Hand-over after today's visit to a builder of packaging machines.

They need a modular stack signal light: red, amber, blue and white lights with a sounder on top, so that operators can see a machine's state from every side and hear a fault. They take 30,000 towers a year.

**Where it goes**
- It goes on the face of a flat upright, 80 mm wide. The upright has two tapped M5 holes side by side, 56 mm apart, and a 20 mm cable hole midway between them.
- Height is 400 mm at most. A sliding door passes 70 mm in front of the upright, so nothing may reach that far.
- The upright belongs to a counterbalanced guard. The allowance is 350 g without the cable.

**Electrical**
- Supply is 24 V, AC on some machines and DC on others.
- Their cable has six cores of 0.34 mm² in a jacket of 5 to 8 mm: one common and one core for each level.
- Each controller output may give 50 mA to the tower.

**Use**
- Plants choose their own order of colours. The first core must always work the lowest level, the second the next, with nothing to set or rewire.
- A failed level is exchanged by hand, without tools, while the tower stays on the machine.
- The sounder must give at least 80 dB at 1 m.

**Abuse and surroundings**
- The machines are hosed down and washed with mild soap: IP65 to IEC 60529, from −30 to +50 °C.
- People lean on these towers. It must survive 50 N at its top from any side, and 5 N m from a fitter who tightens a level too hard.

**Price**
They will pay about EUR 45 for a complete tower. That leaves us EUR 22 for parts and assembly.

The designer's answer:

**What 50 N does to a thin column**

The push at the top is the hard load. Five levels need most of the 400 mm, so the lever is long whatever I do. The other limits pull toward a small tower: 70 mm of projection, 350 g and EUR 22.

I set the body at 50 mm diameter, with its axis 34.5 mm from the upright. The collars and their arrows then turn clear of the wall, and the front reaches about 61 mm. A 60 mm body with the same gap behind it would reach 71 mm and meet the door. The lights get a pitch of 57 mm. At 70 mm the tower would be 404.5 mm high; at 57 mm it is 41 + 10 + 4 × 57 + 67 + 6.5 = 352.5 mm.

**Joining levels without tools**

A tie rod through the stack would be strong, but needs a tool and frees every level at once. A screw thread needs no tool, but turns too far: six circuits on one circle stand 60° apart, so a longer turn drags each contact across its neighbour. I choose a bayonet with three lugs and a 25° twist. One lug is 13 mm wide and the others 9 mm, so a module enters only one way.

The lug ramps slope at 4°. Over 25° at a radius of 21.7 mm they draw the module down by 0.66 mm, onto an O-ring of 45 x 1.8 mm outside all the openings. The gland is 1.4 mm high, so the ring is squeezed by 0.4 mm, or 22%. A ring sealing on the spigot's side would have to be pushed in by hand; this one is loaded only by the twist. It also takes up the mouldings' spread. A cam on a spring arm drops into a notch at the end of the turn.

At the lowest joint the push gives 50 N × 301.5 mm = 15.1 N m. From a lug to the opposite edge of the seat is about 44 mm, so one lug can carry 340 N from the push alone. Its ramp bears on about 14 mm², which makes 24 MPa. The roots of lug and ledge are worse: with lugs 3.6 mm high on ledges of 4.8 mm I estimate 50 to 55 MPa. Polycarbonate yields at 62 MPa, but at +50 °C at only about 53 MPa, and the seal's pull comes on top: 90 N, or 30 N a lug. So the lugs are 5.1 mm high and their ledges 6.3 mm. The stress falls at least as fast as the height grows, which leaves at most 55 × 4.8 / 6.3 × 370 / 340 = 46 MPa. That is still a thin margin, and it goes on the test list.

**Core n works level n**

Straight-through contacts with a selector in each module would be simple, but the customer wants nothing to set. Instead each module taps the place next to the common and passes the other four circuits upward, each moved back by one place. Every light is then wired alike, and its position decides which core drives it. The sounder needs only the common and the first place.

There are 4 × 6 + 2 = 26 moving contacts in a tower. Sprung pins at an assumed EUR 0.15 would take EUR 3.90 of the 22. I bend the contacts from 0.8 mm phosphor bronze wire, tinned, with no stamping die. A loop hangs through a slot in the module's floor and wipes onto a level leg below. It rocks in its slot, so the long riser above works as part of the spring. For the feed wire, with 6.3 mm below the slot's edge, 41.5 mm above it and a stiffness EI of 2,200 N mm², 0.65 mm of deflection gives 0.65 × 2,200 / (6.3³/3 + 6.3² × 41.5/4) = 2.9 N. The stress is 2.9 × 6.3 / 0.050 = 365 MPa. The sounder's wires have only 30 mm above the edge, so they press with 3.75 N and reach about 470 MPa. Hard-drawn wire, with a tensile strength of about 900 MPa, suits both.

If a module is set down at a wrong angle, it stands on the lugs with its loops about 5 mm above the deck. Searching for the way in does not bend them.

**Light on all sides**

LEDs on upright strips would need several boards in each level. I use one round board at the top of the module, face down, over a white cone that throws the light outward through a diffusing lens. Two strings at 16 mA draw about 33 mA with their control circuit. A bridge on each board accepts AC or either polarity.

The lens is tinted PC. Bayonet tracks inside it would need a collapsing core, so they go into a separate white carrier, where they open upward and form with a straight pull. The same piece is the socket, the cone and the board's post. It is keyed and welded into the lens collar by ultrasound, with shear bands at the foot and top of its skirt. The price is that a failed light is thrown away whole.

**Sound out, water out**

A 35 mm piezo disc hangs under a small ABS chamber with a 12 mm port. A bought ePTFE membrane above the port stops water. Sound leaves through 24 openings under the cap, which also drain the space. The disc is made for 2.8 kHz. The chamber is meant to match it, but that tuning is an estimate until it is measured.

**The foot on the upright**

The bracket has a back plate 70 mm wide, a shelf under the tower and a hollow duct from the cable hole. A foam gasket surrounds the duct's mouth, and its opening takes in the whole 20 mm hole. The cable passes a membrane grommet in the shelf and is tied to a post in the terminal housing. The cores push into three double terminals from above.

I considered die-cast zinc. In the same shape the shelf alone is about 12 cm³: 79 g in zinc against 14 g in PC. That would take the 300 g tower past 350 g, so the bracket is PC too.

When the tower is pulled away from the wall, the plate pivots on its foot, 20 mm below the screws: 50 × 352.5 / 20 = 881 N, or 440 N a screw. In a plain plate I estimate 44 to 55 MPa in the ears, which is too much for warm PC. So a rib above each screw, 2.7 mm thick, ties its ear to the shelf. It ends 6 mm above the screw's centre, which leaves room for a 10 mm washer and the screwdriver. Duct and rib then share the pull about equally: I estimate 22 to 28 MPa beside the duct, and 220 × 6 / (10 × 4.5² / 6) = 39 MPa below the rib. The screws must have washers, so two go in the box with each tower.

**Making and building it**

At 30,000 towers a year, injection moulding suits every plastic piece. The lens runs at 120,000 from one mould for all four colours. Housings, carriers, bracket and cap are flame-retardant PC; the lenses are plain PC for their light. The wires come from a CNC wire former with one bend radius. The gasket is die-cut. O-rings, grommet, disc, membrane, 3 x 10 screws and the washers for the wall screws are bought.

The base comes first: grommet, base seal and terminal housing go onto the bracket, then the board with its contacts, held by three screws that also hold the housing. Each light's carrier, board and wires are soldered and tested in the open, then welded into the lens. In the sounder, the chamber with disc and membrane goes in first, its leads are soldered, the insert is welded and the cap cemented. The modules then twist on over greased seals.

**Check against the brief**

- Height: met, 352.5 mm.
- Width: met, 70 mm on the 80 mm upright.
- Projection: met, about 61 mm, also while a module turns.
- Mass: met, 300 g summed over the parts.
- Holes and cable: met. The wall holes are 5.5 mm at 56 mm, and the narrowest passage for the jacket is 8.5 mm.
- 24 V AC or DC: to be tested on both supplies.
- 50 mA an output: met by calculation for steady running on DC, about 33 mA a light and 7 mA for the sounder. To be tested on AC. Missed at switch-on, when a light's reservoir capacitor draws about 24 V / 22 Ω = 1.1 A for an instant through its series resistor, or 24 V × 1.41 / 22 Ω = 1.5 A at the crest of an AC supply. A current limiter set between 33 and 50 mA must replace that resistor; whether the light stays bright enough on AC behind it has to be tested. The sounder's switch-on current is still to be worked out, and its driver needs a limiter too if it passes 50 mA.
- Any order of colours, nothing to set: met.
- Exchange by hand: met in the layout, though the levels above must come off first. The torque to lock and release is to be tested.
- Visible from every side: to be tested.
- 80 dB at 1 m: to be tested, with the chamber's tuning.
- IP65 and −30 to +50 °C: to be tested.
- 50 N at the top: to be tested, also at +50 °C. There I estimate up to 46 MPa at the roots of lugs and ledges and 39 MPa in the bracket ears, against a yield of about 53 MPa. Both places have little in hand.
- 5 N m: to be tested. It puts about 77 N on each lug if all three share it.
- Soap: PC takes mild soap, but solvents craze it, so the label must say so.
- EUR 22: not costed. The single lens mould, identical light carriers and bent-wire contacts serve it.

I have yet to bring the limiter into the model below. It holds up the release.

design.py (build123d, millimetres) builds the pieces and their assembly, and ends with product, the parts list, where each made piece names the folder of its shop programs. Its other words: bodies: what moves as one, the first standing still; joins: how the copies of a body hold; joints: a tree, each at 0 in the pose drawn; after: joints that move first; holds_by: the pair that keeps a setting, or hand, or load; stops: copies that meet at the end of a range; followers: pushed along until they touch; cables: drawn only; order: each copy with the way it comes from, and how far; show: about six seconds of the product at work; stands: false if it is held, hung or bolted down; mounted: what a wall, door or bench holds; along: threaded on before the wire is fixed; bends: pressed aside as the other moves; limbs: a latch, tab or flap that bends as part of its piece; yearly: how many are made in a year; spec: the ratings, loads, sizes and flows of such a product; harnesses: wires and cables with their ends, holds and runs, cut to length.

FILE: design.py
"""Modular 50 mm stack light, 24 V AC/DC: wall base, four LED modules and a sounder."""
from functools import cache
from math import cos, radians, sin, tan

from build123d import *


# Modules: z counts from the collar's rim, and the arrow faces -y
BODY_R, PITCH, LIGHTS = 25, 57, 4
COLLAR_R, COLLAR_H, COLLAR_BEVEL = 26, 14, 1
ARROW_W, ARROW_RISE = 13, 0.7
DIMPLE_D, DIMPLE_AT, DIMPLE_DEPTH = 3.5, (-6.5, 4.5), 0.6
LIGHT_TURN, SOUNDER_TURN = -22.5, 30
WALL, ROOT_ROUND, DRAFT, FIT_DRAFT = 2, 0.8, 1, 0.75
MOUTH_R, BORE_R, LEDGE_Z, RECESS_R = 24.4, 23.2, 13.3, 24.8  # the carrier's seat, and room for the seal
KEY_AT, KEY_W, KEY_H = 180, 3, 3  # sets the carrier's angle before the weld closes
MARK_R, MARK_SIZE, MARK_DEPTH = 11, 3, 0.4  # entry marks on the deck

# Bayonet: ramps draw the carrier down on an O-ring 45 x 1.8, whose spring takes up the mouldings' spread
TWIST, ENTRY_PLAY, RAMP = 25, 2, 4  # degrees
PLAY, GAP, LEAD_IN = 0.15, 0.2, 0.4  # play on a radius, gap between faces
SPIGOT_R, THROAT_R, SPIGOT_H = 20.8, 18.7, 13
JOINT_SEAL_BORE, JOINT_CORD, SQUEEZE, SEAT_R = 45, 1.8, 0.4, 22.65
SEAT_PLAY = 0.1  # the seat stands clear of the locked carrier, and stops it under a sideways push
LUG_R, LUG_Z, LUG_BEVEL = 22.6, 7.5, 0.8  # lugs and ledges are tall for their roots' sake
LUGS = [(0, 0, 13), (90, 11, 9), (270, -11, 9)]  # side core's way, offset, width; the wide lug allows one way in
ARM_X, ARM_Z, ARM_L, ARM_H, SLIT = 1.4, 2.5, 12.8, 4.5, 1  # detent arm, from its root
CAM_AT, CAM_W, CAM_H, CAM_HALF = 53, 3.8, 0.95, 6  # flanks of 30 degrees
CAM = [(-PLAY, -CAM_W / 2), (CAM_H, 0), (-PLAY, CAM_W / 2)]
DECK_Z, LUG_TOP, SOCKET_R, SEAT_H = SPIGOT_H - WALL, SPIGOT_H - LEAD_IN, SPIGOT_R + PLAY, JOINT_CORD - SQUEEZE - GAP

# Carrier and boards
FLANGE_T, SKIRT_PLAY = 1.2, 0.1
WELD_H, WELD_BITE = 1.5, 0.15  # shear bands with 0.3 of interference: the skirt's foot seals, its top takes the lugs' pull
PLATE_Z, PLATE_TOP, WINDOW_R, CONE_R = 14.2, 16, 19.7, 14.5
POST_R, PILOT_D, PILOT_L, PEG_X, PEG_D = 3.5, 2.5, 9, 4, 2  # takes a 3 mm screw for plastics; a peg sets the board's angle
LED_BOARD_Z, DRIVER_BOARD_Z = 57.5, 46
BOARD_T, SCREW_HOLE, LED_BOARD_R, DRIVER_BOARD_R, TERMINAL_BOARD_R = 1.6, 3.4, 18.6, 18, 18.3
FLANGE_TOP, TRACK_R, TRACK_Z = SEAT_H + FLANGE_T, LUG_R + PLAY, LUG_Z - 2 * LEAD_IN

# Contact wires, each drawn at a place on +x; place 0 is the common, place 1 the module's own feed
PLACE_STEP = 60
PLACES = [PLACE_STEP * k for k in range(6)]
WIRE_D, BEND_R, WIRE_HOLE, PRELOAD, TAIL = 0.8, 1.2, 1, 0.65, 1.2
LEG_X, LEG_Z, LEG_END, TAP_R = 16, 9.7, 5.5, 14
RISER_Y, RISER_L, STAPLE_CORNER = 8.85, 12, 9.2  # each leg's corner leans on the spigot's wall
LOOP_Z, KINK_Z, FLAG_L, DECK_SLOT_W = 7.3, 20, 3, 2  # the lugs key a module 5 mm before its loops reach the deck
SLOT_FLARE, LOOP_HALF = 9, 6
LOOP_X = LEG_X - WIRE_D + PRELOAD

# Sounder
SOUNDER_H, CAP_R, CAP_H, CAP_ROUND = 67, 25.5, 6.5, 2
GROOVES, GROOVE_W, GROOVE_DEPTH, GROOVE_Z = 24, 3.2, 1, 38
OUTLET_H, CHAMBER_R, CHAMBER_LEDGE, FEET, FOOT_W = 2.5, 22, 1.5, 6, 1.4
GATE_FLAT = 0.5  # on the chamber's rim, keeps the gate's vestige off the seat
CAVITY_R, CAVITY_H, PORT_D, EDGE_W = 11, 2.5, 12, 0.6  # resonates at 2.8 kHz with the membrane and the room under the cap
DISC_D, DISC_T, CERAMIC_D, CERAMIC_T = 35, 0.3, 25, 0.25
VENT_D, VENT_FREE_D, VENT_T, FILM_T = 34, 30, 0.3, 0.05  # the membrane spans six times the port's area
LEAD_PADS = (3.6, -14)  # where the disc's leads meet the driver board
CHAMBER_Z = SOUNDER_H - OUTLET_H - WALL

# Base: the bracket's z counts from the top of its shelf
BASE_H, INDEX_W, INDEX_H, INDEX_DEPTH = 10, 3, 8, 0.5
WALL_Y, BACK_W, BACK_T, BACK_SIDE_H, BACK_H, BACK_FOOT_W, BACK_ROUND = 34.5, 70, 4.5, 33, 41, 33, 5
SHELF_T = 4.4  # within the thickest wall that PC moulds
SHELF_FLARE, EDGE_ROUND = 16.5, 1
DUCT_R, DUCT_FLARE, DUCT_LEAN, DUCT_H, DUCT_KNEE_Y = 20.5, 9, 14, 22, -4
NOSE_Y, NOSE_R = -15, 4
WALL_HOLE_D, WALL_HOLES = 5.5, [(-28, -21), (28, -21)]  # ISO 273 medium, for M5
EAR_RIB_W, EAR_RIB_L, EAR_RIB_H = 2.7, 15, 15  # ends clear of a 10 mm washer and the screwdriver
DUCT_WALL, DUCT_MOUTH_W, DUCT_MOUTH_H = 2.8, 47, 36
GASKET_T, GASKET_RECESS, GASKET_W, GASKET_ROUND = 1.5, 1, 3.5, 2  # the wall squeezes the foam by a third
SCREW_R, BOSS_R, BOSS_H, STANDOFF_R = 12, 3.7, 4, 5.2  # clear of the contacts' solder joints
RIB_R, RIB_W, NOTCH_ROUND = 17, 8, 1  # ribs behind the base's lugs
BASE_SEAL_BORE, BASE_CORD, GLAND_W, GLAND_DEPTH = 36, 1.5, 2.1, 1.15  # O-ring and its face groove
ENTRY_D, GROMMET_BORE, GROMMET_D, GROMMET_LIP, GROMMET_SKIN = 11, 5, 15, 1.5, 0.6
CABLE_D, CABLE_HOLE_D = 6, 9  # takes cables of 5 to 8 mm
LIP_SEAT_D, LIP_SEAT_DEPTH = 15.5, 2.1  # leaves a 2 mm web in the shelf for the grommet
TIE_X, TIE_POST, TIE_STEP, TIE_Z, TIE_H = 4, 3.6, 1, 19.5, 5  # the cable is tied to a post, above a step that takes the pull
CORING_R = (20.5, 23)  # a ring groove from below keeps the housing's walls even
STANDOFF_H = BOSS_H + WALL
SCREW_D, SCREW_L, HEAD_D, HEAD_H, TIP_ROOM = 3, 10, 5.6, 2.1, 0.5  # blunt screw for plastics


def lean(height, angle=DRAFT):
    return height * tan(radians(angle))


def polar(r, angle):
    return r * cos(radians(angle)), r * sin(radians(angle))


def mirrored(half):
    return [(-x, z) for x, z in half] + half[::-1]


def turned(*profile, start=0, end=360):
    """A profile of (r, z) points revolved about z."""
    with BuildPart() as body:
        with BuildSketch(Plane.XZ):
            Polygon(*profile, align=None)
        revolve(axis=Axis.Z, revolution_arc=end - start)
    return body.part.rotate(Axis.Z, start)


def ring(r0, r1, z0, z1, start=0, end=360):
    return turned((r0, z0), (r1, z0), (r1, z1), (r0, z1), start=start, end=end)


def flared(r, flare, y=0):
    """A plan with a round front about (0, y), widening to well behind the wall."""
    x0, y0 = polar(r, -flare)
    x1, y1 = x0 + lean(2 * WALL_Y, flare), y0 + 2 * WALL_Y
    with BuildSketch() as plan:
        with BuildLine():
            ThreePointArc((-x0, y + y0), (0, y - r), (x0, y + y0))
            Polyline((x0, y + y0), (x1, y + y1), (-x1, y + y1), (-x0, y + y0))
        make_face()
    return plan.sketch


def round_mouth(margin):
    """The duct's mouth as the wall sees it, with a margin."""
    return mirrored([(DUCT_MOUTH_W / 2 + margin - lean(z - SHELF_T, DUCT_LEAN), -z) for z in (SHELF_T - margin, DUCT_MOUTH_H + margin)])


BACK_EDGE = [(BACK_W / 2, 0), (BACK_W / 2 - lean(BACK_SIDE_H), -BACK_SIDE_H), (BACK_FOOT_W / 2, -BACK_H)]
GASKET_OUTLINE, GASKET_WINDOW = round_mouth(GASKET_W), round_mouth(0)


def wall_holes():
    """The screw holes, and the gasket's recess, round which the plate bears on the wall."""
    with BuildPart() as holes:
        with BuildSketch(Plane.XZ.offset(-WALL_Y)):
            Polygon(*round_mouth(GASKET_W + GAP), align=None)
        extrude(amount=GASKET_RECESS, dir=(0, -1, 0))
        with BuildSketch(Plane.XZ.offset(-WALL_Y)):
            with Locations(WALL_HOLES):
                Circle(WALL_HOLE_D / 2)
        extrude(amount=BACK_T)
    return holes.part


def duct(inset, side_view):
    """The tapered cable duct with its nose, less inset, cut to a side view of (y, z) points."""
    with BuildPart() as body:
        with BuildSketch():
            add(flared(DUCT_R + lean(SHELF_T, DUCT_LEAN) - inset, DUCT_FLARE))
        extrude(amount=-BACK_H, taper=DUCT_LEAN)
        with BuildSketch():
            add(flared(NOSE_R + lean(DUCT_H) - inset, DRAFT, NOSE_Y))
        extrude(amount=-BACK_H, taper=DRAFT)
        with BuildSketch(Plane.YZ):
            Polygon(*side_view, align=None)
        extrude(amount=BACK_W, both=True, mode=Mode.INTERSECT)
    return body.part


@cache
def duct_room():
    """The cable's way from the wall to the tower's axis"""
    floor, rise = DUCT_WALL - DUCT_H, lean(WALL_Y + BODY_R, FIT_DRAFT)
    run = (DUCT_MOUTH_H + floor) * (WALL_Y - BACK_T - DUCT_KNEE_Y) / (BACK_H - EDGE_ROUND - DUCT_H)
    return duct(DUCT_WALL, [(-BODY_R, -SHELF_T), (-BODY_R, floor + lean(BODY_R)), (DUCT_KNEE_Y, floor),
                            (DUCT_KNEE_Y + run, lean(2 * BACK_T) - DUCT_MOUTH_H), (WALL_Y, -DUCT_MOUTH_H),
                            (WALL_Y, rise - SHELF_T)])


def make_bracket():
    front = WALL_Y - BACK_T
    with BuildPart() as bracket:
        with BuildSketch(Plane.XZ.offset(-WALL_Y)) as outline:
            Polygon(*mirrored(BACK_EDGE), align=None)
            fillet(outline.vertices().sort_by(Axis.Y)[:4], BACK_ROUND)
        block = extrude(amount=2 * WALL_Y)
        with BuildSketch(Plane.YZ):  # back plate
            Polygon((front, -SHELF_T), (front + lean(BACK_H - SHELF_T), -BACK_H), (WALL_Y, -BACK_H), (WALL_Y, -SHELF_T), align=None)
        extrude(amount=BACK_W, both=True, mode=Mode.INTERSECT)
        fillet(bracket.faces().sort_by(Axis.Y)[0].edges().sort_by(Axis.Z)[:-1], EDGE_ROUND)
        with BuildSketch():  # shelf
            add(flared(BODY_R, SHELF_FLARE))
        add(extrude(amount=-SHELF_T, taper=DRAFT, mode=Mode.PRIVATE) & block)
        foot = (front + EDGE_ROUND, EDGE_ROUND / 2 - BACK_H)
        add(duct(0, [(-BODY_R, -WALL), (-BODY_R, -DUCT_H), (DUCT_KNEE_Y, -DUCT_H), foot, (foot[0], -WALL)]))
        fillet([e for e in bracket.edges().group_by(Axis.Z)[-1] if e.center().Y < WALL_Y - PLAY], EDGE_ROUND)
        with BuildSketch(Plane.XY.offset(-WALL)):  # a rib above each wall screw ties the plate's ear to the shelf
            with Locations([(x, front + EDGE_ROUND) for x, _ in WALL_HOLES]):
                Rectangle(EAR_RIB_W, EAR_RIB_L, align=(Align.CENTER, Align.MAX))
        extrude(amount=WALL - EAR_RIB_H, taper=DRAFT)
        add(duct_room(), mode=Mode.SUBTRACT)
        gland_r = (BASE_SEAL_BORE + BASE_CORD) / 2
        add(ring(gland_r - GLAND_W / 2, gland_r + GLAND_W / 2, -GLAND_DEPTH, 0), mode=Mode.SUBTRACT)
        with BuildSketch():
            with PolarLocations(SCREW_R, 3, LIGHT_TURN):
                Circle(BOSS_R)
        extrude(amount=BOSS_H, taper=DRAFT)
        with Locations((0, 0, STANDOFF_H + BOARD_T)), PolarLocations(SCREW_R, 3, LIGHT_TURN):  # blind, to keep the duct's water out
            Hole(PILOT_D / 2, SCREW_L + TIP_ROOM)
        CounterBoreHole(ENTRY_D / 2, LIP_SEAT_D / 2, LIP_SEAT_DEPTH, SHELF_T)
        add(wall_holes(), mode=Mode.SUBTRACT)
    return bracket.part


def make_wall_gasket():
    with BuildPart() as gasket:  # self-adhesive closed-cell foam round the duct's mouth
        with BuildSketch() as outline:
            Polygon(*GASKET_OUTLINE, align=None)
            Polygon(*GASKET_WINDOW, align=None, mode=Mode.SUBTRACT)
            fillet(outline.vertices(), GASKET_ROUND)
        extrude(amount=GASKET_T)
    return gasket.part


def lug_side(half):
    """A lug seen from outside: the ramp below, bevelled where it meets its ledge and where it finds its channel."""
    rise = lean(half, RAMP)
    return [(-half, LUG_Z - rise), (half - LUG_BEVEL, LUG_Z + lean(half - LUG_BEVEL, RAMP)), (half, LUG_Z + rise + LEAD_IN),
            *mirrored([(half, LUG_TOP - LUG_BEVEL), (half - LUG_BEVEL, LUG_TOP)])[::-1]]


def track_side(half):
    """The ramp that a lug bears on, and the room above it."""
    rise = lean(half, RAMP)
    return [(half, LUG_Z + rise), (-half, LUG_Z - rise), *mirrored([(half + lean(PLATE_TOP - LUG_Z), PLATE_TOP)])]


def channel_side(half):
    """A lug's way in, flared at its mouth."""
    return mirrored([(half + lean(PLATE_TOP - TRACK_Z), PLATE_TOP), (half, TRACK_Z), (half + LEAD_IN, SEAT_H)])


def at_lugs(hoop, side, *turns):
    """What the three lugs cover of a hoop at each of the turns, cut to a side view."""
    with BuildPart() as arcs:
        for turn in turns:
            for way, offset, width in LUGS:
                with BuildSketch(Plane.YZ.rotated((0, 0, way + turn))):
                    with Locations((offset, 0)):
                        Polygon(*side(width / 2), align=None)
                add(extrude(amount=BODY_R, mode=Mode.PRIVATE) & hoop)
    return arcs.part


@cache
def spigot():
    """The male bayonet before it is bored. The seal lies round its seat, and the collar clears the shoulder"""
    with BuildPart() as male:
        add(ring(0, SEAT_R, -GAP, SEAT_H - SEAT_PLAY))
        add(ring(0, SPIGOT_R, 0, SPIGOT_H))
        chamfer(male.edges().group_by(Axis.Z)[-1], LEAD_IN)
        add(at_lugs(ring(THROAT_R, LUG_R, SEAT_H, SPIGOT_H), lug_side, 0))
        with BuildSketch(Plane.XZ):  # the slit that frees the arm
            with Locations((ARM_X, ARM_Z + ARM_H / 2)):
                Rectangle(ARM_L + SLIT, ARM_H + 2 * SLIT, align=(Align.MIN, Align.CENTER))
                Rectangle(ARM_L, ARM_H, align=(Align.MIN, Align.CENTER), mode=Mode.SUBTRACT)
        extrude(amount=-BODY_R, mode=Mode.SUBTRACT)
        with BuildSketch(Plane.XY.offset(ARM_Z)):
            with PolarLocations(SPIGOT_R, 1, CAM_AT):
                Polygon(*CAM, align=None)
        extrude(amount=ARM_H)
    return male.part


def terminal_room():
    top = BASE_H + SPIGOT_H
    with BuildPart() as room:
        add(turned((0, WALL), (THROAT_R - lean(top - WALL, FIT_DRAFT), WALL), (THROAT_R, top), (0, top)))
        fillet(room.edges().group_by(Axis.Z)[0], ROOT_ROUND)
        add(ring(0, CABLE_HOLE_D / 2, 0, WALL))
        with BuildSketch():  # standoffs for the board
            with PolarLocations(SCREW_R, 3):
                Circle(STANDOFF_R)
                Rectangle(BODY_R, RIB_W, align=(Align.MIN, Align.CENTER))
        extrude(amount=STANDOFF_H, taper=FIT_DRAFT, mode=Mode.SUBTRACT)
        with BuildSketch():  # a rib leads each lug's pull down to a standoff
            with PolarLocations(BODY_R, 3):
                Rectangle(2 * (BODY_R - RIB_R), RIB_W)
        extrude(amount=top, taper=FIT_DRAFT, mode=Mode.SUBTRACT)
    return room.part


def make_terminal_housing():
    with BuildPart() as housing:
        add(ring(0, BODY_R, 0, BASE_H - GAP))
        with BuildSketch(Plane.XZ):  # index groove
            with Locations((polar(BODY_R, -90 - LIGHT_TURN)[0], BASE_H)):
                Rectangle(INDEX_W, 2 * INDEX_H)
        extrude(amount=BODY_R, mode=Mode.SUBTRACT)
        add(ring(0, BODY_R - INDEX_DEPTH, 0, BASE_H - GAP))
        add(Pos(0, 0, BASE_H) * spigot())
        add(terminal_room(), mode=Mode.SUBTRACT)
        (r0, r1), deep = CORING_R, BASE_H - WALL
        add(turned((r0, 0), (r1, 0), (r1 - lean(deep), deep), (r0 + lean(deep), deep)), mode=Mode.SUBTRACT)
        with BuildSketch():
            with PolarLocations(SCREW_R, 3):
                Circle(BOSS_R + PLAY)
        extrude(amount=BOSS_H, taper=DRAFT, mode=Mode.SUBTRACT)
        with PolarLocations(SCREW_R, 3):
            Hole(SCREW_HOLE / 2)
        for thick, height in (TIE_POST, TIE_Z), (TIE_POST - TIE_STEP, TIE_Z + TIE_H):
            with BuildSketch():
                with Locations((TIE_X + thick / 2, 0)):
                    Rectangle(thick, TIE_POST)
            extrude(amount=height, taper=FIT_DRAFT)
    return housing.part


def key(angle, play=0):
    with BuildPart() as rib:
        with BuildSketch(Plane.XY.offset(LEDGE_Z)):
            with PolarLocations(MOUTH_R, 1, angle):
                Rectangle(WALL + 2 * play, KEY_W + 2 * play)
        extrude(amount=-KEY_H - 2 * play, taper=DRAFT)
    return rib.part


def collar_bore(z, inset=0):
    """The (r, z) point of the collar's bore at a height, or inset from it."""
    return MOUTH_R - lean(z - FLANGE_TOP, FIT_DRAFT) - inset, z


def shell(upper, key_at):
    """A module's wall with collar, arrow and dimple; upper is its profile above the collar, outside first."""
    weld_band = [collar_bore(z, SKIRT_PLAY + WELD_BITE) for z in (LEDGE_Z, LEDGE_Z - WELD_H)]
    with BuildPart() as wall:
        with BuildSketch(Plane.XZ):
            Polygon((-ARROW_RISE / 2, 0), (ARROW_RISE / 2, 0), (ARROW_W / 2, COLLAR_H), (-ARROW_W / 2, COLLAR_H), align=None)
        extrude(amount=2 * COLLAR_R)
        add(ring(BODY_R, COLLAR_R + ARROW_RISE, 0, COLLAR_H), mode=Mode.INTERSECT)
        add(turned((MOUTH_R, FLANGE_TOP), (RECESS_R - lean(FLANGE_TOP), FLANGE_TOP), (RECESS_R, 0), (COLLAR_R, 0), (COLLAR_R, COLLAR_H),
                   (BODY_R, COLLAR_H + COLLAR_BEVEL), *upper, (BORE_R, LEDGE_Z), *weld_band, collar_bore(LEDGE_Z - WELD_H - LEAD_IN)))
        with BuildSketch(Plane.XZ):
            with Locations(DIMPLE_AT):
                Circle(DIMPLE_D / 2)
        pin = extrude(amount=COLLAR_R, mode=Mode.PRIVATE)
        add(pin - ring(0, COLLAR_R - DIMPLE_DEPTH, 0, COLLAR_H), mode=Mode.SUBTRACT)
        add(key(key_at))
    return wall.part


def lens_room():
    """The bore, and a cone that leads the LED board and its wires into the spigot"""
    under, deck = LED_BOARD_Z - 2 * WALL, PITCH + DECK_Z
    with BuildPart() as room:
        add(turned((0, LEDGE_Z), (BORE_R, LEDGE_Z), (BORE_R - lean(under - LEDGE_Z, FIT_DRAFT), under),
                   (THROAT_R + lean(deck - LED_BOARD_Z, FIT_DRAFT), LED_BOARD_Z), (THROAT_R, deck), (0, deck)))
        fillet(room.edges().group_by(Axis.Z)[-1], ROOT_ROUND)
    return room.part


def make_lens():
    entry = TWIST - ENTRY_PLAY / 2 - 90
    with BuildPart() as lens:  # in tinted, light-diffusing PC
        add(shell([(BODY_R, PITCH - GAP), (0, PITCH - GAP), (0, LEDGE_Z)], KEY_AT))
        add(Pos(0, 0, PITCH) * spigot())
        add(lens_room(), mode=Mode.SUBTRACT)
        with BuildSketch(Plane.XY.offset(PITCH + DECK_Z)):  # slots for the loops above
            with BuildLine(mode=Mode.PRIVATE):
                swing = CenterArc((0, 0), LOOP_X, -LOOP_HALF, TWIST + 2 * LOOP_HALF)
            with PolarLocations(0, len(PLACES)):
                SlotArc(swing, DECK_SLOT_W)
        extrude(amount=WALL, dir=(0, 0, 1), mode=Mode.SUBTRACT)
        with BuildSketch(Plane.XY.offset(PITCH + SPIGOT_H)):  # a light goes on with its arrow at the triangle, the sounder at the dot
            with PolarLocations(MARK_R, 1, entry):
                RegularPolygon(MARK_SIZE, 3)
            with PolarLocations(MARK_R, 1, entry + SOUNDER_TURN - LIGHT_TURN):
                Circle(MARK_SIZE / 2)
        extrude(amount=-MARK_DEPTH, mode=Mode.SUBTRACT)
    return lens.part


@cache
def lug_windows():
    """The lugs' tracks through the carrier, open upward so that the ramps need no collapsing core."""
    high = PLATE_TOP - TRACK_Z
    hoop = turned((WINDOW_R, TRACK_Z), (TRACK_R, TRACK_Z), (TRACK_R + lean(high, FIT_DRAFT), PLATE_TOP), (WINDOW_R - lean(high, 3), PLATE_TOP))
    return at_lugs(hoop, track_side, 0) + at_lugs(hoop, channel_side, -TWIST, ENTRY_PLAY - TWIST)


@cache
def socket():
    """The female bayonet. It is welded ultrasonically into the collar all round, behind the flange that the seal bears on"""
    weld_band = [collar_bore(z, -WELD_BITE) for z in (SEAT_H, FLANGE_TOP + WELD_H)]
    skirt = [collar_bore(z, SKIRT_PLAY) for z in (FLANGE_TOP + WELD_H + LEAD_IN, LEDGE_Z)]
    with BuildPart() as female:
        add(turned((SOCKET_R + lean(PLATE_Z - SEAT_H, FIT_DRAFT), SEAT_H), *weld_band, *skirt,
                   (LUG_R, LEDGE_Z), (LUG_R - PLAY, PLATE_TOP), (0, PLATE_TOP), (0, PLATE_Z), (SOCKET_R, PLATE_Z)))
        add(lug_windows(), mode=Mode.SUBTRACT)
        mouth = turned((WINDOW_R, SEAT_H), (TRACK_R + lean(TRACK_Z - SEAT_H), SEAT_H), (TRACK_R, TRACK_Z), (WINDOW_R, TRACK_Z))
        add(at_lugs(mouth, channel_side, -TWIST, ENTRY_PLAY - TWIST), mode=Mode.SUBTRACT)
        add(key(KEY_AT, SKIRT_PLAY), mode=Mode.SUBTRACT)
        with BuildSketch(Plane.XY.offset(SEAT_H)):  # the cam's notch, and its channel with the ramp
            with PolarLocations(SOCKET_R, 1, CAM_AT):
                Polygon(*CAM, align=None)
            entry, deep = CAM_AT - TWIST, SOCKET_R + CAM_H
            Polygon(polar(SPIGOT_R, entry - CAM_HALF), polar(deep, entry - ENTRY_PLAY / 2),
                    polar(deep, entry + CAM_HALF / 2), polar(SPIGOT_R, CAM_AT - CAM_HALF), align=None)
        extrude(amount=DECK_Z - SEAT_H, taper=FIT_DRAFT, mode=Mode.SUBTRACT)
        flare = 2 * lean(PLATE_TOP - PLATE_Z, SLOT_FLARE)
        with BuildSketch(Plane.XY.offset(PLATE_Z)):  # each loop passes freely, and rocks on its slot's upper inner edge
            with PolarLocations(LOOP_X + (WIRE_HOLE - WIRE_D) / 2, len(PLACES)):
                Rectangle(WIRE_HOLE + flare, 2 * BEND_R + WIRE_HOLE + GAP + flare)
        extrude(amount=PLATE_TOP - PLATE_Z, taper=SLOT_FLARE, mode=Mode.SUBTRACT)
    return female.part


def cone_room(top):
    """The cone's hollow, which takes the field wiring when the module stands on the base."""
    return turned((0, PLATE_Z), (CONE_R, PLATE_Z), (CONE_R - WALL, PLATE_TOP), (POST_R - WALL * 3 / 4, top - PILOT_L), (0, top - PILOT_L))


def carrier(top):
    """The socket with a cone that carries a board at the height top"""
    neck, pin = top - PILOT_L, lean(PILOT_L / 2, FIT_DRAFT)
    with BuildPart() as body:
        add(socket())
        add(turned((0, PLATE_TOP), (CONE_R, PLATE_TOP), (POST_R + lean(PILOT_L), neck), (POST_R, top),
                   (PILOT_D / 2 + pin, top), (PILOT_D / 2 - pin, neck), (0, neck)))
        with Locations((PEG_X, 0, top + BOARD_T)):
            Cone(PEG_D / 2 + lean(2 * PILOT_L), (PEG_D - PLAY) / 2, 2 * PILOT_L, align=(Align.CENTER, Align.CENTER, Align.MAX))
        add(cone_room(top), mode=Mode.SUBTRACT)
    return body.part


def make_carrier():
    return carrier(LED_BOARD_Z)  # white: the LEDs shine down on the cone, which spreads their light over the whole lens


def make_sounder_carrier():
    return carrier(DRIVER_BOARD_Z)


# Corners of the wires. A loop stands by its flag until its wire is soldered, and is drawn PRELOAD into the leg that it presses on.
# A riser lies in a notch of the LED board, and the tip of its leg is soldered into that board.
# A through wire comes up one place further back, so that terminal n works level n in any order of colours.
FLAG_Z, STAPLE_Z = PLATE_TOP + WIRE_D / 2, STANDOFF_H - BASE_H
LOOP = [(LOOP_X, BEND_R + FLAG_L, FLAG_Z), (LOOP_X, BEND_R, FLAG_Z), (LOOP_X, BEND_R, LOOP_Z),
        (LOOP_X, -BEND_R, LOOP_Z), (LOOP_X, -BEND_R, KINK_Z)]
LEG = [(LEG_X, RISER_Y, LED_BOARD_Z - RISER_L), (LEG_X, RISER_Y, PITCH + LEG_Z),
       (LEG_X, -LEG_END, PITCH + LEG_Z), (LEG_X, -LEG_END, LED_BOARD_Z - TAIL)]
THROUGH_WIRE, COMMON_WIRE = LOOP + [Vector(p).rotate(Axis.Z, -PLACE_STEP) for p in LEG], LOOP + LEG
FEED_WIRE, PICK_UP_WIRE = (LOOP + [(TAP_R, -BEND_R, z - 3 * TAIL), (TAP_R, -BEND_R, z + BOARD_T + TAIL)] for z in (LED_BOARD_Z, DRIVER_BOARD_Z))
BASE_CONTACT = [(LEG_X, -LEG_END, STAPLE_Z - TAIL), (LEG_X, -LEG_END, LEG_Z), (LEG_X, STAPLE_CORNER, LEG_Z),
                (LEG_X, LEG_END, STAPLE_Z + BOARD_T), (LEG_X, LEG_END, STAPLE_Z - TAIL)]  # its knee stands on the board

PICK_UP_HOLES = [Vector(TAP_R, -BEND_R).rotate(Axis.Z, a) for a in PLACES[:2]]
STAPLE_HOLES = [Vector(LEG_X, y).rotate(Axis.Z, a) for a in PLACES for y in (-LEG_END, LEG_END)]
RISERS = [Vector(LEG_X, RISER_Y).rotate(Axis.Z, a) for a in PLACES[:-1]]
TIPS = [Vector(LEG_X, -LEG_END).rotate(Axis.Z, a) for a in PLACES[:-1]]
LED_BOARD_HOLES = [p.rotate(Axis.X, 180) for p in (PICK_UP_HOLES[1], *TIPS)]  # this board lies face down


def wire_path(corners):
    """The centre line; the two corners of a loop leave no straight between them."""
    with BuildLine() as path:
        FilletPolyline(*corners, radius=BEND_R)
    return Wire([edge for edge in path.edges() if edge.length > 0.01])


def bent_wire(corners):
    with BuildPart() as wire:
        with BuildSketch(Plane(Vector(corners[0]), z_dir=Vector(corners[1]) - Vector(corners[0]))):
            Circle(WIRE_D / 2)
        sweep(path=wire_path(corners))
    return wire.part


def make_through_wire():
    return bent_wire(THROUGH_WIRE)


def make_feed_wire():
    return bent_wire(FEED_WIRE)


def make_pick_up_wire():
    return bent_wire(PICK_UP_WIRE)


def make_common_wire():
    return bent_wire(COMMON_WIRE)


def make_base_contact():
    return bent_wire(BASE_CONTACT)


def round_board(r, centre_hole, wires):
    with BuildPart() as board:
        with BuildSketch():
            Circle(r)
        extrude(amount=BOARD_T)
        Hole(centre_hole / 2)
        with Locations(wires):
            Hole(WIRE_HOLE / 2)
    return board.part


BASE_SCREWS = [polar(SCREW_R, a) for a in (0, 120, 240)]


def make_terminal_board():
    with BuildPart() as board:
        add(round_board(TERMINAL_BOARD_R, CABLE_HOLE_D, STAPLE_HOLES))
        with Locations(BASE_SCREWS):
            Hole(SCREW_HOLE / 2)
        with BuildSketch():  # notches for the tie post and the ribs
            with Locations((TIE_X, 0)):
                RectangleRounded(2 * (TIE_POST + GAP), TIE_POST + 2 * GAP, NOTCH_ROUND / 2)
            with PolarLocations(BODY_R, 3):
                RectangleRounded(2 * (BODY_R - RIB_R) + NOTCH_ROUND, RIB_W + 2 * GAP, NOTCH_ROUND)
        extrude(amount=BOARD_T, mode=Mode.SUBTRACT)
    return board.part


def make_led_board():
    with BuildPart() as board:
        add(round_board(LED_BOARD_R, SCREW_HOLE, LED_BOARD_HOLES))
        with Locations((PEG_X, 0)):
            Hole(PEG_D / 2)
        with BuildSketch():  # notches for the risers
            with Locations([(riser.X, -riser.Y) for riser in RISERS]):
                Circle((WIRE_HOLE + GAP) / 2)
        extrude(amount=BOARD_T, mode=Mode.SUBTRACT)
    return board.part


def make_driver_board():
    with BuildPart() as board:
        add(round_board(DRIVER_BOARD_R, SCREW_HOLE, PICK_UP_HOLES))
        with Locations((PEG_X, 0)):
            Hole(PEG_D / 2)
    return board.part


def make_sounder_housing():
    band, under, ledge_r = SOUNDER_H - GROOVE_Z, CHAMBER_Z - WALL, CHAMBER_R - CHAMBER_LEDGE
    floor_r, sill = BODY_R - GROOVE_DEPTH, SOUNDER_H - OUTLET_H
    with BuildPart() as housing:
        add(shell([(BODY_R, GROOVE_Z), (BODY_R - lean(band, FIT_DRAFT), SOUNDER_H),  # draft on the grooved band
                   (CHAMBER_R + 2 * PLAY, SOUNDER_H), (CHAMBER_R + PLAY, CHAMBER_Z), (ledge_r, CHAMBER_Z),
                   (ledge_r + PLAY, under), (BORE_R - lean(under - LEDGE_Z), under)], KEY_AT + LIGHT_TURN - SOUNDER_TURN))
        with BuildSketch(Plane.XZ):  # each groove ends in a sound outlet under the cap
            Polygon((floor_r, GROOVE_Z), (COLLAR_R, GROOVE_Z), (COLLAR_R, SOUNDER_H), (ledge_r, SOUNDER_H),
                    (ledge_r, sill), (floor_r - lean(band, FIT_DRAFT), sill), align=None)
        groove = extrude(amount=GROOVE_W, both=True, mode=Mode.PRIVATE)
        with BuildSketch(Plane.YZ):
            with Locations((0, GROOVE_Z + band / 2)):
                Trapezoid(GROOVE_W + lean(band, FIT_DRAFT), band, 90 - FIT_DRAFT, rotation=180)
        groove &= extrude(amount=COLLAR_R, mode=Mode.PRIVATE)
        with PolarLocations(0, GROOVES):
            add(groove, mode=Mode.SUBTRACT)
    return housing.part


def make_sound_chamber():
    with BuildPart() as chamber:
        add(turned((PORT_D / 2, WALL), (PORT_D / 2, 0), (CAVITY_R - lean(CAVITY_H), 0), (CAVITY_R, -CAVITY_H),
                   (CAVITY_R + EDGE_W, -CAVITY_H), (CAVITY_R + 2 * EDGE_W, 2 * EDGE_W - CAVITY_H),
                   (CAVITY_R + 2 * EDGE_W + lean(CAVITY_H), 0), (CHAMBER_R, 0), (CHAMBER_R, WALL)))
        add(ring(VENT_FREE_D / 2, VENT_D / 2, WALL, WALL + OUTLET_H))  # lifts the membrane above the outlets' spray
        split(bisect_by=Plane.YZ.offset(GATE_FLAT - CHAMBER_R))
    return chamber.part


def make_cap():
    ceiling, inner_r = CAP_H - WALL, CAP_R - WALL - GAP
    with BuildPart() as cap:
        with BuildSketch():
            Circle(CAP_R)
        extrude(amount=CAP_H, taper=DRAFT)
        fillet(cap.edges().group_by(Axis.Z)[-1], CAP_ROUND)
        add(turned((0, 0), (inner_r, 0), (inner_r - lean(ceiling), ceiling), (0, ceiling)), mode=Mode.SUBTRACT)
        with BuildSketch(Plane.XY.offset(ceiling)):  # feet centre the cap and keep the chamber in
            with PolarLocations(CHAMBER_R + PLAY - FOOT_W, FEET, 180 / GROOVES):
                Rectangle(2 * FOOT_W, FOOT_W)
        extrude(amount=GAP - ceiling - OUTLET_H, taper=DRAFT)
    return cap.part


def make_piezo_disc():
    with BuildPart() as disc:
        add(ring(0, DISC_D / 2, -DISC_T, 0))
        add(ring(0, CERAMIC_D / 2, -DISC_T - CERAMIC_T, 0))
    return disc.part


def make_water_barrier():
    with BuildPart() as vent:  # a limp film on an adhesive rim
        add(ring(VENT_FREE_D / 2, VENT_D / 2, 0, VENT_T))
        add(ring(0, VENT_D / 2, VENT_T - FILM_T, VENT_T))
    return vent.part


def make_o_ring(bore, cord):
    with BuildPart() as seal:
        Torus((bore + cord) / 2, cord / 2)
    return seal.part


def make_grommet():
    with BuildPart() as grommet:  # its thin skin stretches round the cable
        add(ring(CABLE_HOLE_D / 2, GROMMET_D / 2, -WALL - GROMMET_LIP, GROMMET_LIP))
        add(ring(GROMMET_BORE / 2, GROMMET_D / 2, GROMMET_LIP - GROMMET_SKIN, GROMMET_LIP))
        add(ring(ENTRY_D / 2, GROMMET_D, -WALL, 0), mode=Mode.SUBTRACT)
    return grommet.part


def make_screw():
    with BuildPart() as screw:  # without its drive recess
        add(ring(0, HEAD_D / 2, 0, HEAD_H))
        fillet(screw.edges().group_by(Axis.Z)[-1], 1)
        add(ring(0, SCREW_D / 2, -SCREW_L, 0))
    return screw.part


# The stack: the heights of the five joints, and the frame of each module
LEVELS = [BACK_H + BASE_H + PITCH * k for k in range(LIGHTS + 1)]
FRAMES = [Location((0, 0, z), LIGHT_TURN) for z in LEVELS]
BASE, SOUNDER = Location((0, 0, BACK_H), LIGHT_TURN), Location((0, 0, LEVELS[-1]), SOUNDER_TURN)

if __name__ == "__main__":
    lens, light_carrier, led_board, screw = make_lens(), make_carrier(), make_led_board(), make_screw()
    through, common, feed = make_through_wire(), make_common_wire(), make_feed_wire()
    pick_up, staple, joint_seal = make_pick_up_wire(), make_base_contact(), make_o_ring(JOINT_SEAL_BORE, JOINT_CORD)
    on_post = Pos(0, 0, LED_BOARD_Z + BOARD_T) * Rot(180, 0, 0)
    assembly = Compound(children=[
        Location((0, 0, BACK_H)) * make_bracket(),  # Bracket-1
        Location((0, WALL_Y - GASKET_RECESS + GASKET_T, BACK_H), (90, 0, 0)) * make_wall_gasket(),  # Wall gasket-1
        BASE * Pos(0, 0, -GLAND_DEPTH / 2) * make_o_ring(BASE_SEAL_BORE, BASE_CORD),  # Base seal-1
        BASE * make_terminal_housing(),  # Terminal housing-1
        BASE * Pos(0, 0, -LIP_SEAT_DEPTH) * make_grommet(),  # Grommet-1
        BASE * Pos(0, 0, STANDOFF_H) * make_terminal_board(),  # Terminal board-1
        *[FRAMES[0] * Rot(0, 0, a) * staple for a in PLACES],  # Base contact
        *[frame * Pos(0, 0, (SEAT_H - GAP) / 2) * joint_seal for frame in FRAMES],  # Joint seal
        *[frame * light_carrier for frame in FRAMES[:LIGHTS]],  # Carrier
        FRAMES[LIGHTS] * make_sounder_carrier(),  # Sounder carrier-1
        *[frame * common for frame in FRAMES[:LIGHTS]],  # Common wire
        *[frame * Rot(0, 0, PLACES[1]) * feed for frame in FRAMES[:LIGHTS]],  # Feed wire
        *[frame * Rot(0, 0, a) * through for frame in FRAMES[:LIGHTS] for a in PLACES[2:]],  # Through wire
        *[FRAMES[LIGHTS] * Rot(0, 0, a) * pick_up for a in PLACES[:2]],  # Pickup wire
        *[frame * Pos(0, 0, LED_BOARD_Z + BOARD_T) * screw for frame in FRAMES[:LIGHTS]],  # Screw
        FRAMES[LIGHTS] * Pos(0, 0, DRIVER_BOARD_Z + BOARD_T) * screw,  # Screw-5
        *[BASE * Pos(x, y, STANDOFF_H + BOARD_T) * screw for x, y in BASE_SCREWS],  # Screw
        FRAMES[0] * lens,  # Red lens-1
        FRAMES[1] * lens,  # Amber lens-1
        FRAMES[2] * lens,  # Blue lens-1
        FRAMES[3] * lens,  # White lens-1
        FRAMES[0] * on_post * led_board,  # Red LED board-1
        FRAMES[1] * on_post * led_board,  # Amber LED board-1
        FRAMES[2] * on_post * led_board,  # Blue LED board-1
        FRAMES[3] * on_post * led_board,  # White LED board-1
        FRAMES[4] * Pos(0, 0, DRIVER_BOARD_Z) * make_driver_board(),  # Driver board-1
        SOUNDER * make_sounder_housing(),  # Sounder housing-1
        SOUNDER * Pos(0, 0, CHAMBER_Z) * make_sound_chamber(),  # Sound chamber-1
        SOUNDER * Pos(0, 0, CHAMBER_Z - CAVITY_H) * make_piezo_disc(),  # Piezo disc-1
        SOUNDER * Pos(0, 0, SOUNDER_H) * make_water_barrier(),  # Water barrier-1
        SOUNDER * Pos(0, 0, SOUNDER_H) * make_cap(),  # Cap-1
    ])

COLOURS = {"Red": "#b01015", "Amber": "#e0560e", "Blue": "#1212d8", "White": "#e8e8e8"}
BODIES = ["base", "red", "amber", "blue", "white", "sounder"]
SHELLS = ["Terminal housing-1", *[f"{c} lens-1" for c in COLOURS], "Sounder housing-1"]
BOARDS = ["Terminal board-1", *[f"{c} LED board-1" for c in COLOURS], "Driver board-1"]
MODULES = range(1, len(BODIES))
CARRIERS = {n: f"Carrier-{n}" if n <= LIGHTS else "Sounder carrier-1" for n in MODULES}
UP, DOWN = [0, 0, 1], [0, 0, -1]


def copies(name, n, count=1):
    """The copies of a piece that belong to the n-th of the modules that have it."""
    return [f"{name}-{count * (n - 1) + k + 1}" for k in range(count)]


def put(names, way=UP, travel=70):
    return {"put": names, "from": way, "travel": travel}


def contacts(n):
    """The wires of module n, from place 0 onward."""
    return [f"Common wire-{n}", f"Feed wire-{n}", *copies("Through wire", n, 4)] if n <= LIGHTS else copies("Pickup wire", 1, 2)


def legs(n):
    """The wires that offer a leg to the module above, from place 0 onward."""
    return [f"Common wire-{n}", *copies("Through wire", n, 4)] if n else copies("Base contact", 1, 6)


def members(n):
    own = [f"Joint seal-{n + 1}"] if n <= LIGHTS else ["Sound chamber-1", "Piezo disc-1", "Water barrier-1", "Cap-1"]
    return [SHELLS[n], BOARDS[n], CARRIERS[n], f"Screw-{n}", *contacts(n), *own]


def module_joins(n):
    return [[CARRIERS[n], SHELLS[n], "weld"], *[[wire, BOARDS[n], "solder"] for wire in contacts(n)]]


def module_steps(n):
    """The insert is built, soldered and tested in the open, then welded into its shell; the module is pushed on and twisted home."""
    name = BODIES[n]
    tails = [f"Feed wire-{n}"] if n <= LIGHTS else contacts(n)
    insert = [{"put": [CARRIERS[n]]}, put(tails), put([BOARDS[n]]), put([f"Screw-{n}"])]
    if n <= LIGHTS:  # each riser is laid into its notch from the side and slid down
        insert += [{"put": [wire], "path": [[0, 0, FLAG_Z - LOOP_Z + WIRE_D], list(2 * riser)]} for wire, riser in zip(legs(n), RISERS)]
        before, after = [], [put([f"Joint seal-{n + 1}"])]
    else:
        chamber = [{"put": ["Sound chamber-1"]}, put(["Piezo disc-1"], DOWN), put(["Water barrier-1"])]
        before, after = [{"group": "chamber", "steps": chamber}, put(["@chamber"])], [put(["Cap-1"])]
    steps = [{"put": [SHELLS[n]]}, *before, {"group": f"{name} insert", "steps": insert}, put([f"@{name} insert"], DOWN), *after]
    return [{"group": name, "steps": steps},
            {**put([f"@{name}"], travel=2 * SPIGOT_H), "turn": {"at": [0, 0, 0], "axis": UP, "angle": TWIST}}]


def detent(n):
    """The spring arm on the spigot under module n."""
    z = (PITCH if n > 1 else BASE_H) + ARM_Z - SLIT / 2
    return {"name": f"{BODIES[n]} detent", "of": SHELLS[n - 1], "axis": DOWN, "range": [0, 5],
            "box": [[ARM_X, THROAT_R / 2, z], [ARM_X + ARM_L + SLIT / 2, LUG_R, z + ARM_H + SLIT]],
            "at": [ARM_X, (THROAT_R + SPIGOT_R) / 2, z]}


DISC_Z = LEVELS[-1] + CHAMBER_Z - CAVITY_H - DISC_T
CABLE_X, CABLE_Z = TIE_X + lean(TIE_Z, FIT_DRAFT) - CABLE_D / 2, BACK_H - SHELF_T
CABLE_BEND = [[0, DUCT_H + y, CABLE_Z + z] for y, z in (polar(DUCT_H, a) for a in range(270, 179, -15))]
TERMINALS, JACKET_Z = ["J1", "J2", "J3"], BACK_H + TIE_Z + TIE_H + WALL
CORE_BOW = [(2.5, 4), (6, 2), (7.5, -5)]  # radius, and height above the jacket's end
CORES = [("COM", "black", 0.15), *[(f"CH{k}", c, 0.03) for k, c in enumerate(["red", "orange", "blue", "white", "grey"], 1)]]
CONTACT = {"material": "phosphor bronze", "finish": "tin", "flexible": True}

product = {
    "name": "Modular stack light with sounder",
    "yearly": 30000,
    "pieces": {
        "Bracket": {"folder": "bracket", "material": "PC V0", "finish": "black plastic"},
        "Terminal housing": {"folder": "terminal_housing", "material": "PC V0", "finish": "black plastic"},
        "Wall gasket": {"folder": "wall_gasket", "material": "foam", "finish": "black rubber"},
        **{f"{c} lens": {"folder": "lens", "material": "PC", "finish": f"{tint} translucent plastic"} for c, tint in COLOURS.items()},
        "Carrier": {"folder": "carrier", "material": "PC V0", "finish": "white plastic"},
        "Sounder carrier": {"folder": "sounder_carrier", "material": "PC V0", "finish": "white plastic"},
        "Sounder housing": {"folder": "sounder_housing", "material": "PC V0", "finish": "#8e8e8e plastic"},
        "Cap": {"folder": "cap", "material": "PC V0", "finish": "#8e8e8e plastic"},
        "Sound chamber": {"folder": "sound_chamber", "material": "ABS", "finish": "#8e8e8e plastic"},
        "Through wire": {"folder": "through_wire", **CONTACT},
        "Feed wire": {"folder": "feed_wire", **CONTACT},
        "Pickup wire": {"folder": "pick_up_wire", **CONTACT},
        "Common wire": {"folder": "common_wire", **CONTACT},
        "Base contact": {"folder": "base_contact", **CONTACT},
        "Terminal board": {"folder": "terminal_board", "material": "FR4", "finish": "green plastic"},
        **{f"{c} LED board": {"folder": f"led_board_{c.lower()}", "material": "FR4", "finish": "white plastic"} for c in COLOURS},
        "Driver board": {"folder": "driver_board", "material": "FR4", "finish": "green plastic"},
        "Piezo disc": {"bought": "piezo sounder disc 35 mm, 2.8 kHz, 100 Vpp, with feedback electrode and three leads", "material": "brass C260", "finish": "brass", "grams": 3.5},
        "Water barrier": {"bought": "acoustic vent membrane 34 mm, ePTFE film of 10 g/m2 on a self-adhesive rim, IP67", "finish": "white plastic", "grams": 0.07},
        "Grommet": {"bought": "membrane cable grommet 5 x 11 x 2, for cables of 5 to 8 mm", "material": "rubber EPDM", "finish": "black rubber", "grams": 0.6},
        "Joint seal": {"bought": "ORING 45x1.8", "material": "rubber NBR"},  # 50 Shore A, with silicone grease: it preloads each joint with 90 N
        "Base seal": {"bought": "ORING 36x1.5", "material": "rubber NBR"},
        "Screw": {"bought": "thread-forming pan-head screw for plastics 3 x 10", "material": "bolt steel 23MnB4", "finish": "zinc steel", "grams": 0.7,
                  "threads": [{"male": True, "d": SCREW_D, "pitch": -1.34, "from": [0, 0, 0], "to": [0, 0, -SCREW_L]}]},
    },
    "bodies": {"base": ["Bracket-1"], **{BODIES[n]: members(n) for n in MODULES}},
    "joins": [
        ["Wall gasket-1", "Bracket-1", "glue"],
        ["Grommet-1", "Bracket-1", "snap"],  # buttoned into the shelf
        *[[c, "Terminal board-1", "solder"] for c in copies("Base contact", 1, 6)],
        *[join for n in MODULES for join in module_joins(n)],
        ["Piezo disc-1", "Sound chamber-1", "glue"], ["Water barrier-1", "Sound chamber-1", "glue"],
        ["Sound chamber-1", "Sounder housing-1", "glue"], ["Cap-1", "Sounder housing-1", "glue"],
    ],
    # A bayonet: at the open end of its twist each module also lifts straight off, as in the order
    "joints": [{"name": f"{BODIES[n]} twist", "type": "hinge", "on": BODIES[n - 1], "moves": BODIES[n], "at": [0, 0, LEVELS[n - 1]],
                "axis": UP, "range": [0, TWIST], "holds_by": [SHELLS[n - 1], CARRIERS[n]]} for n in MODULES],
    "stops": [{"joint": f"{BODIES[n]} twist", "at": at, "between": [CARRIERS[n], SHELLS[n - 1]]} for n in MODULES for at in (0, TWIST)],
    "limbs": [detent(n) for n in MODULES],
    "followers": [{"joint": f"{BODIES[n]} detent", "between": [f"{BODIES[n]} detent", CARRIERS[n]], "toward": -1} for n in MODULES],
    "bends": [[loop, leg] for n in MODULES for loop, leg in zip(contacts(n), legs(n - 1))],
    "order": [
        {"put": ["Bracket-1"]}, put(["Grommet-1"]), put(["Base seal-1"]), put(["Terminal housing-1"]),
        {"group": "terminals", "steps": [{"put": ["Terminal board-1"]}, put(copies("Base contact", 1, 6))]}, put(["@terminals"]),
        put(["Screw-6", "Screw-7", "Screw-8"]), put(["Joint seal-1"]), put(["Wall gasket-1"], [0, 1, 0]),
        *[step for n in MODULES for step in module_steps(n)],
    ],
    "harnesses": [{
        "name": "Piezo leads", "after": "@chamber",
        "ends": {"disc": {"on": "Piezo disc-1", "by": "lead", "at": [-CERAMIC_D / 2, 0, DISC_Z], "out": [0, -1, -1], "row": [1, 0, 0], "pitch": 3},
                 "driver": {"board": "Driver board-1", "ref": "J2"}},
        "runs": [["disc", 75, [-10, -12, DISC_Z - 5], [4, -6, DISC_Z - 4], [4, 10, DISC_Z - 5], [16, 2, DISC_Z - 5], [8, -14, DISC_Z - 5], "driver"]],
        "wires": [[net, f"disc.{k}", f"driver.{k}", f"AWG28 {colour}", 0.03]
                  for k, (net, colour) in enumerate([("GND", "black"), ("PIEZO", "red"), ("SENSE", "blue")], 1)],
    }, {
        "name": "Control cable", "after": "Screw-8",  # the fitter's own, brought through the wall and wired with the modules off
        "ends": {"machine": {"by": "open", "at": [0, WALL_Y, CABLE_Z - DUCT_H], "out": [0, -1, 0]},
                 "jacket": {"by": "strip", "at": [*polar(CABLE_X, LIGHT_TURN), JACKET_Z], "along": UP},
                 **{ref: {"board": "Terminal board-1", "ref": ref, "by": "spring", "out": UP} for ref in TERMINALS}},
        "holds": {"relief": {"tie": "Terminal housing-1", "at": [*polar(CABLE_X, LIGHT_TURN), BACK_H + TIE_Z + WALL], "along": UP}},
        "runs": [{"via": ["machine", 73, *CABLE_BEND, "relief"], "dressed": True}, ["relief", TIE_H, "jacket"],
                 *[["jacket", 25, *[[*polar(r, a + LIGHT_TURN), JACKET_Z + z] for r, z in CORE_BOW], ref] for ref, a in zip(TERMINALS, PLACES[1::2])]],
        "cables": [{"kind": "6x0.34 cable", "d": CABLE_D, "from": "machine", "to": "jacket", "amps": 0.15}],
        "wires": [[net, f"jacket.{k + 1}", f"{TERMINALS[k // 2]}.{k % 2 + 1}", f"AWG22 {colour}", amps]
                  for k, (net, colour, amps) in enumerate(CORES)],
    }],
    "show": [{"move": {"amber twist": TWIST, "sounder twist": TWIST}, "seconds": 1.5},
             {"move": {"amber twist": 0, "sounder twist": 0}, "seconds": 1.5}, {"light": True, "seconds": 3}],
    "stands": False,
    "mounted": ["Bracket-1", "Wall gasket-1"],
    "spec": {"volts": 24, "watts": 3.3, "ip": 65, "size": [70, 61.5, 352.5], "grams": 300, "mates": [["Bracket-1", "holes 56"]],
             "work": [{"drive": "sounder twist", "by": "hand", "out": "sounder twist", "travel": TWIST}],
             # A hand's brief push at the top, and its twist against the stops
             "loads": [{"on": "Cap-1", "newtons": 50, "way": [1, 0, 0]}, {"joint": "red twist", "newton_metres": 5}]},
}
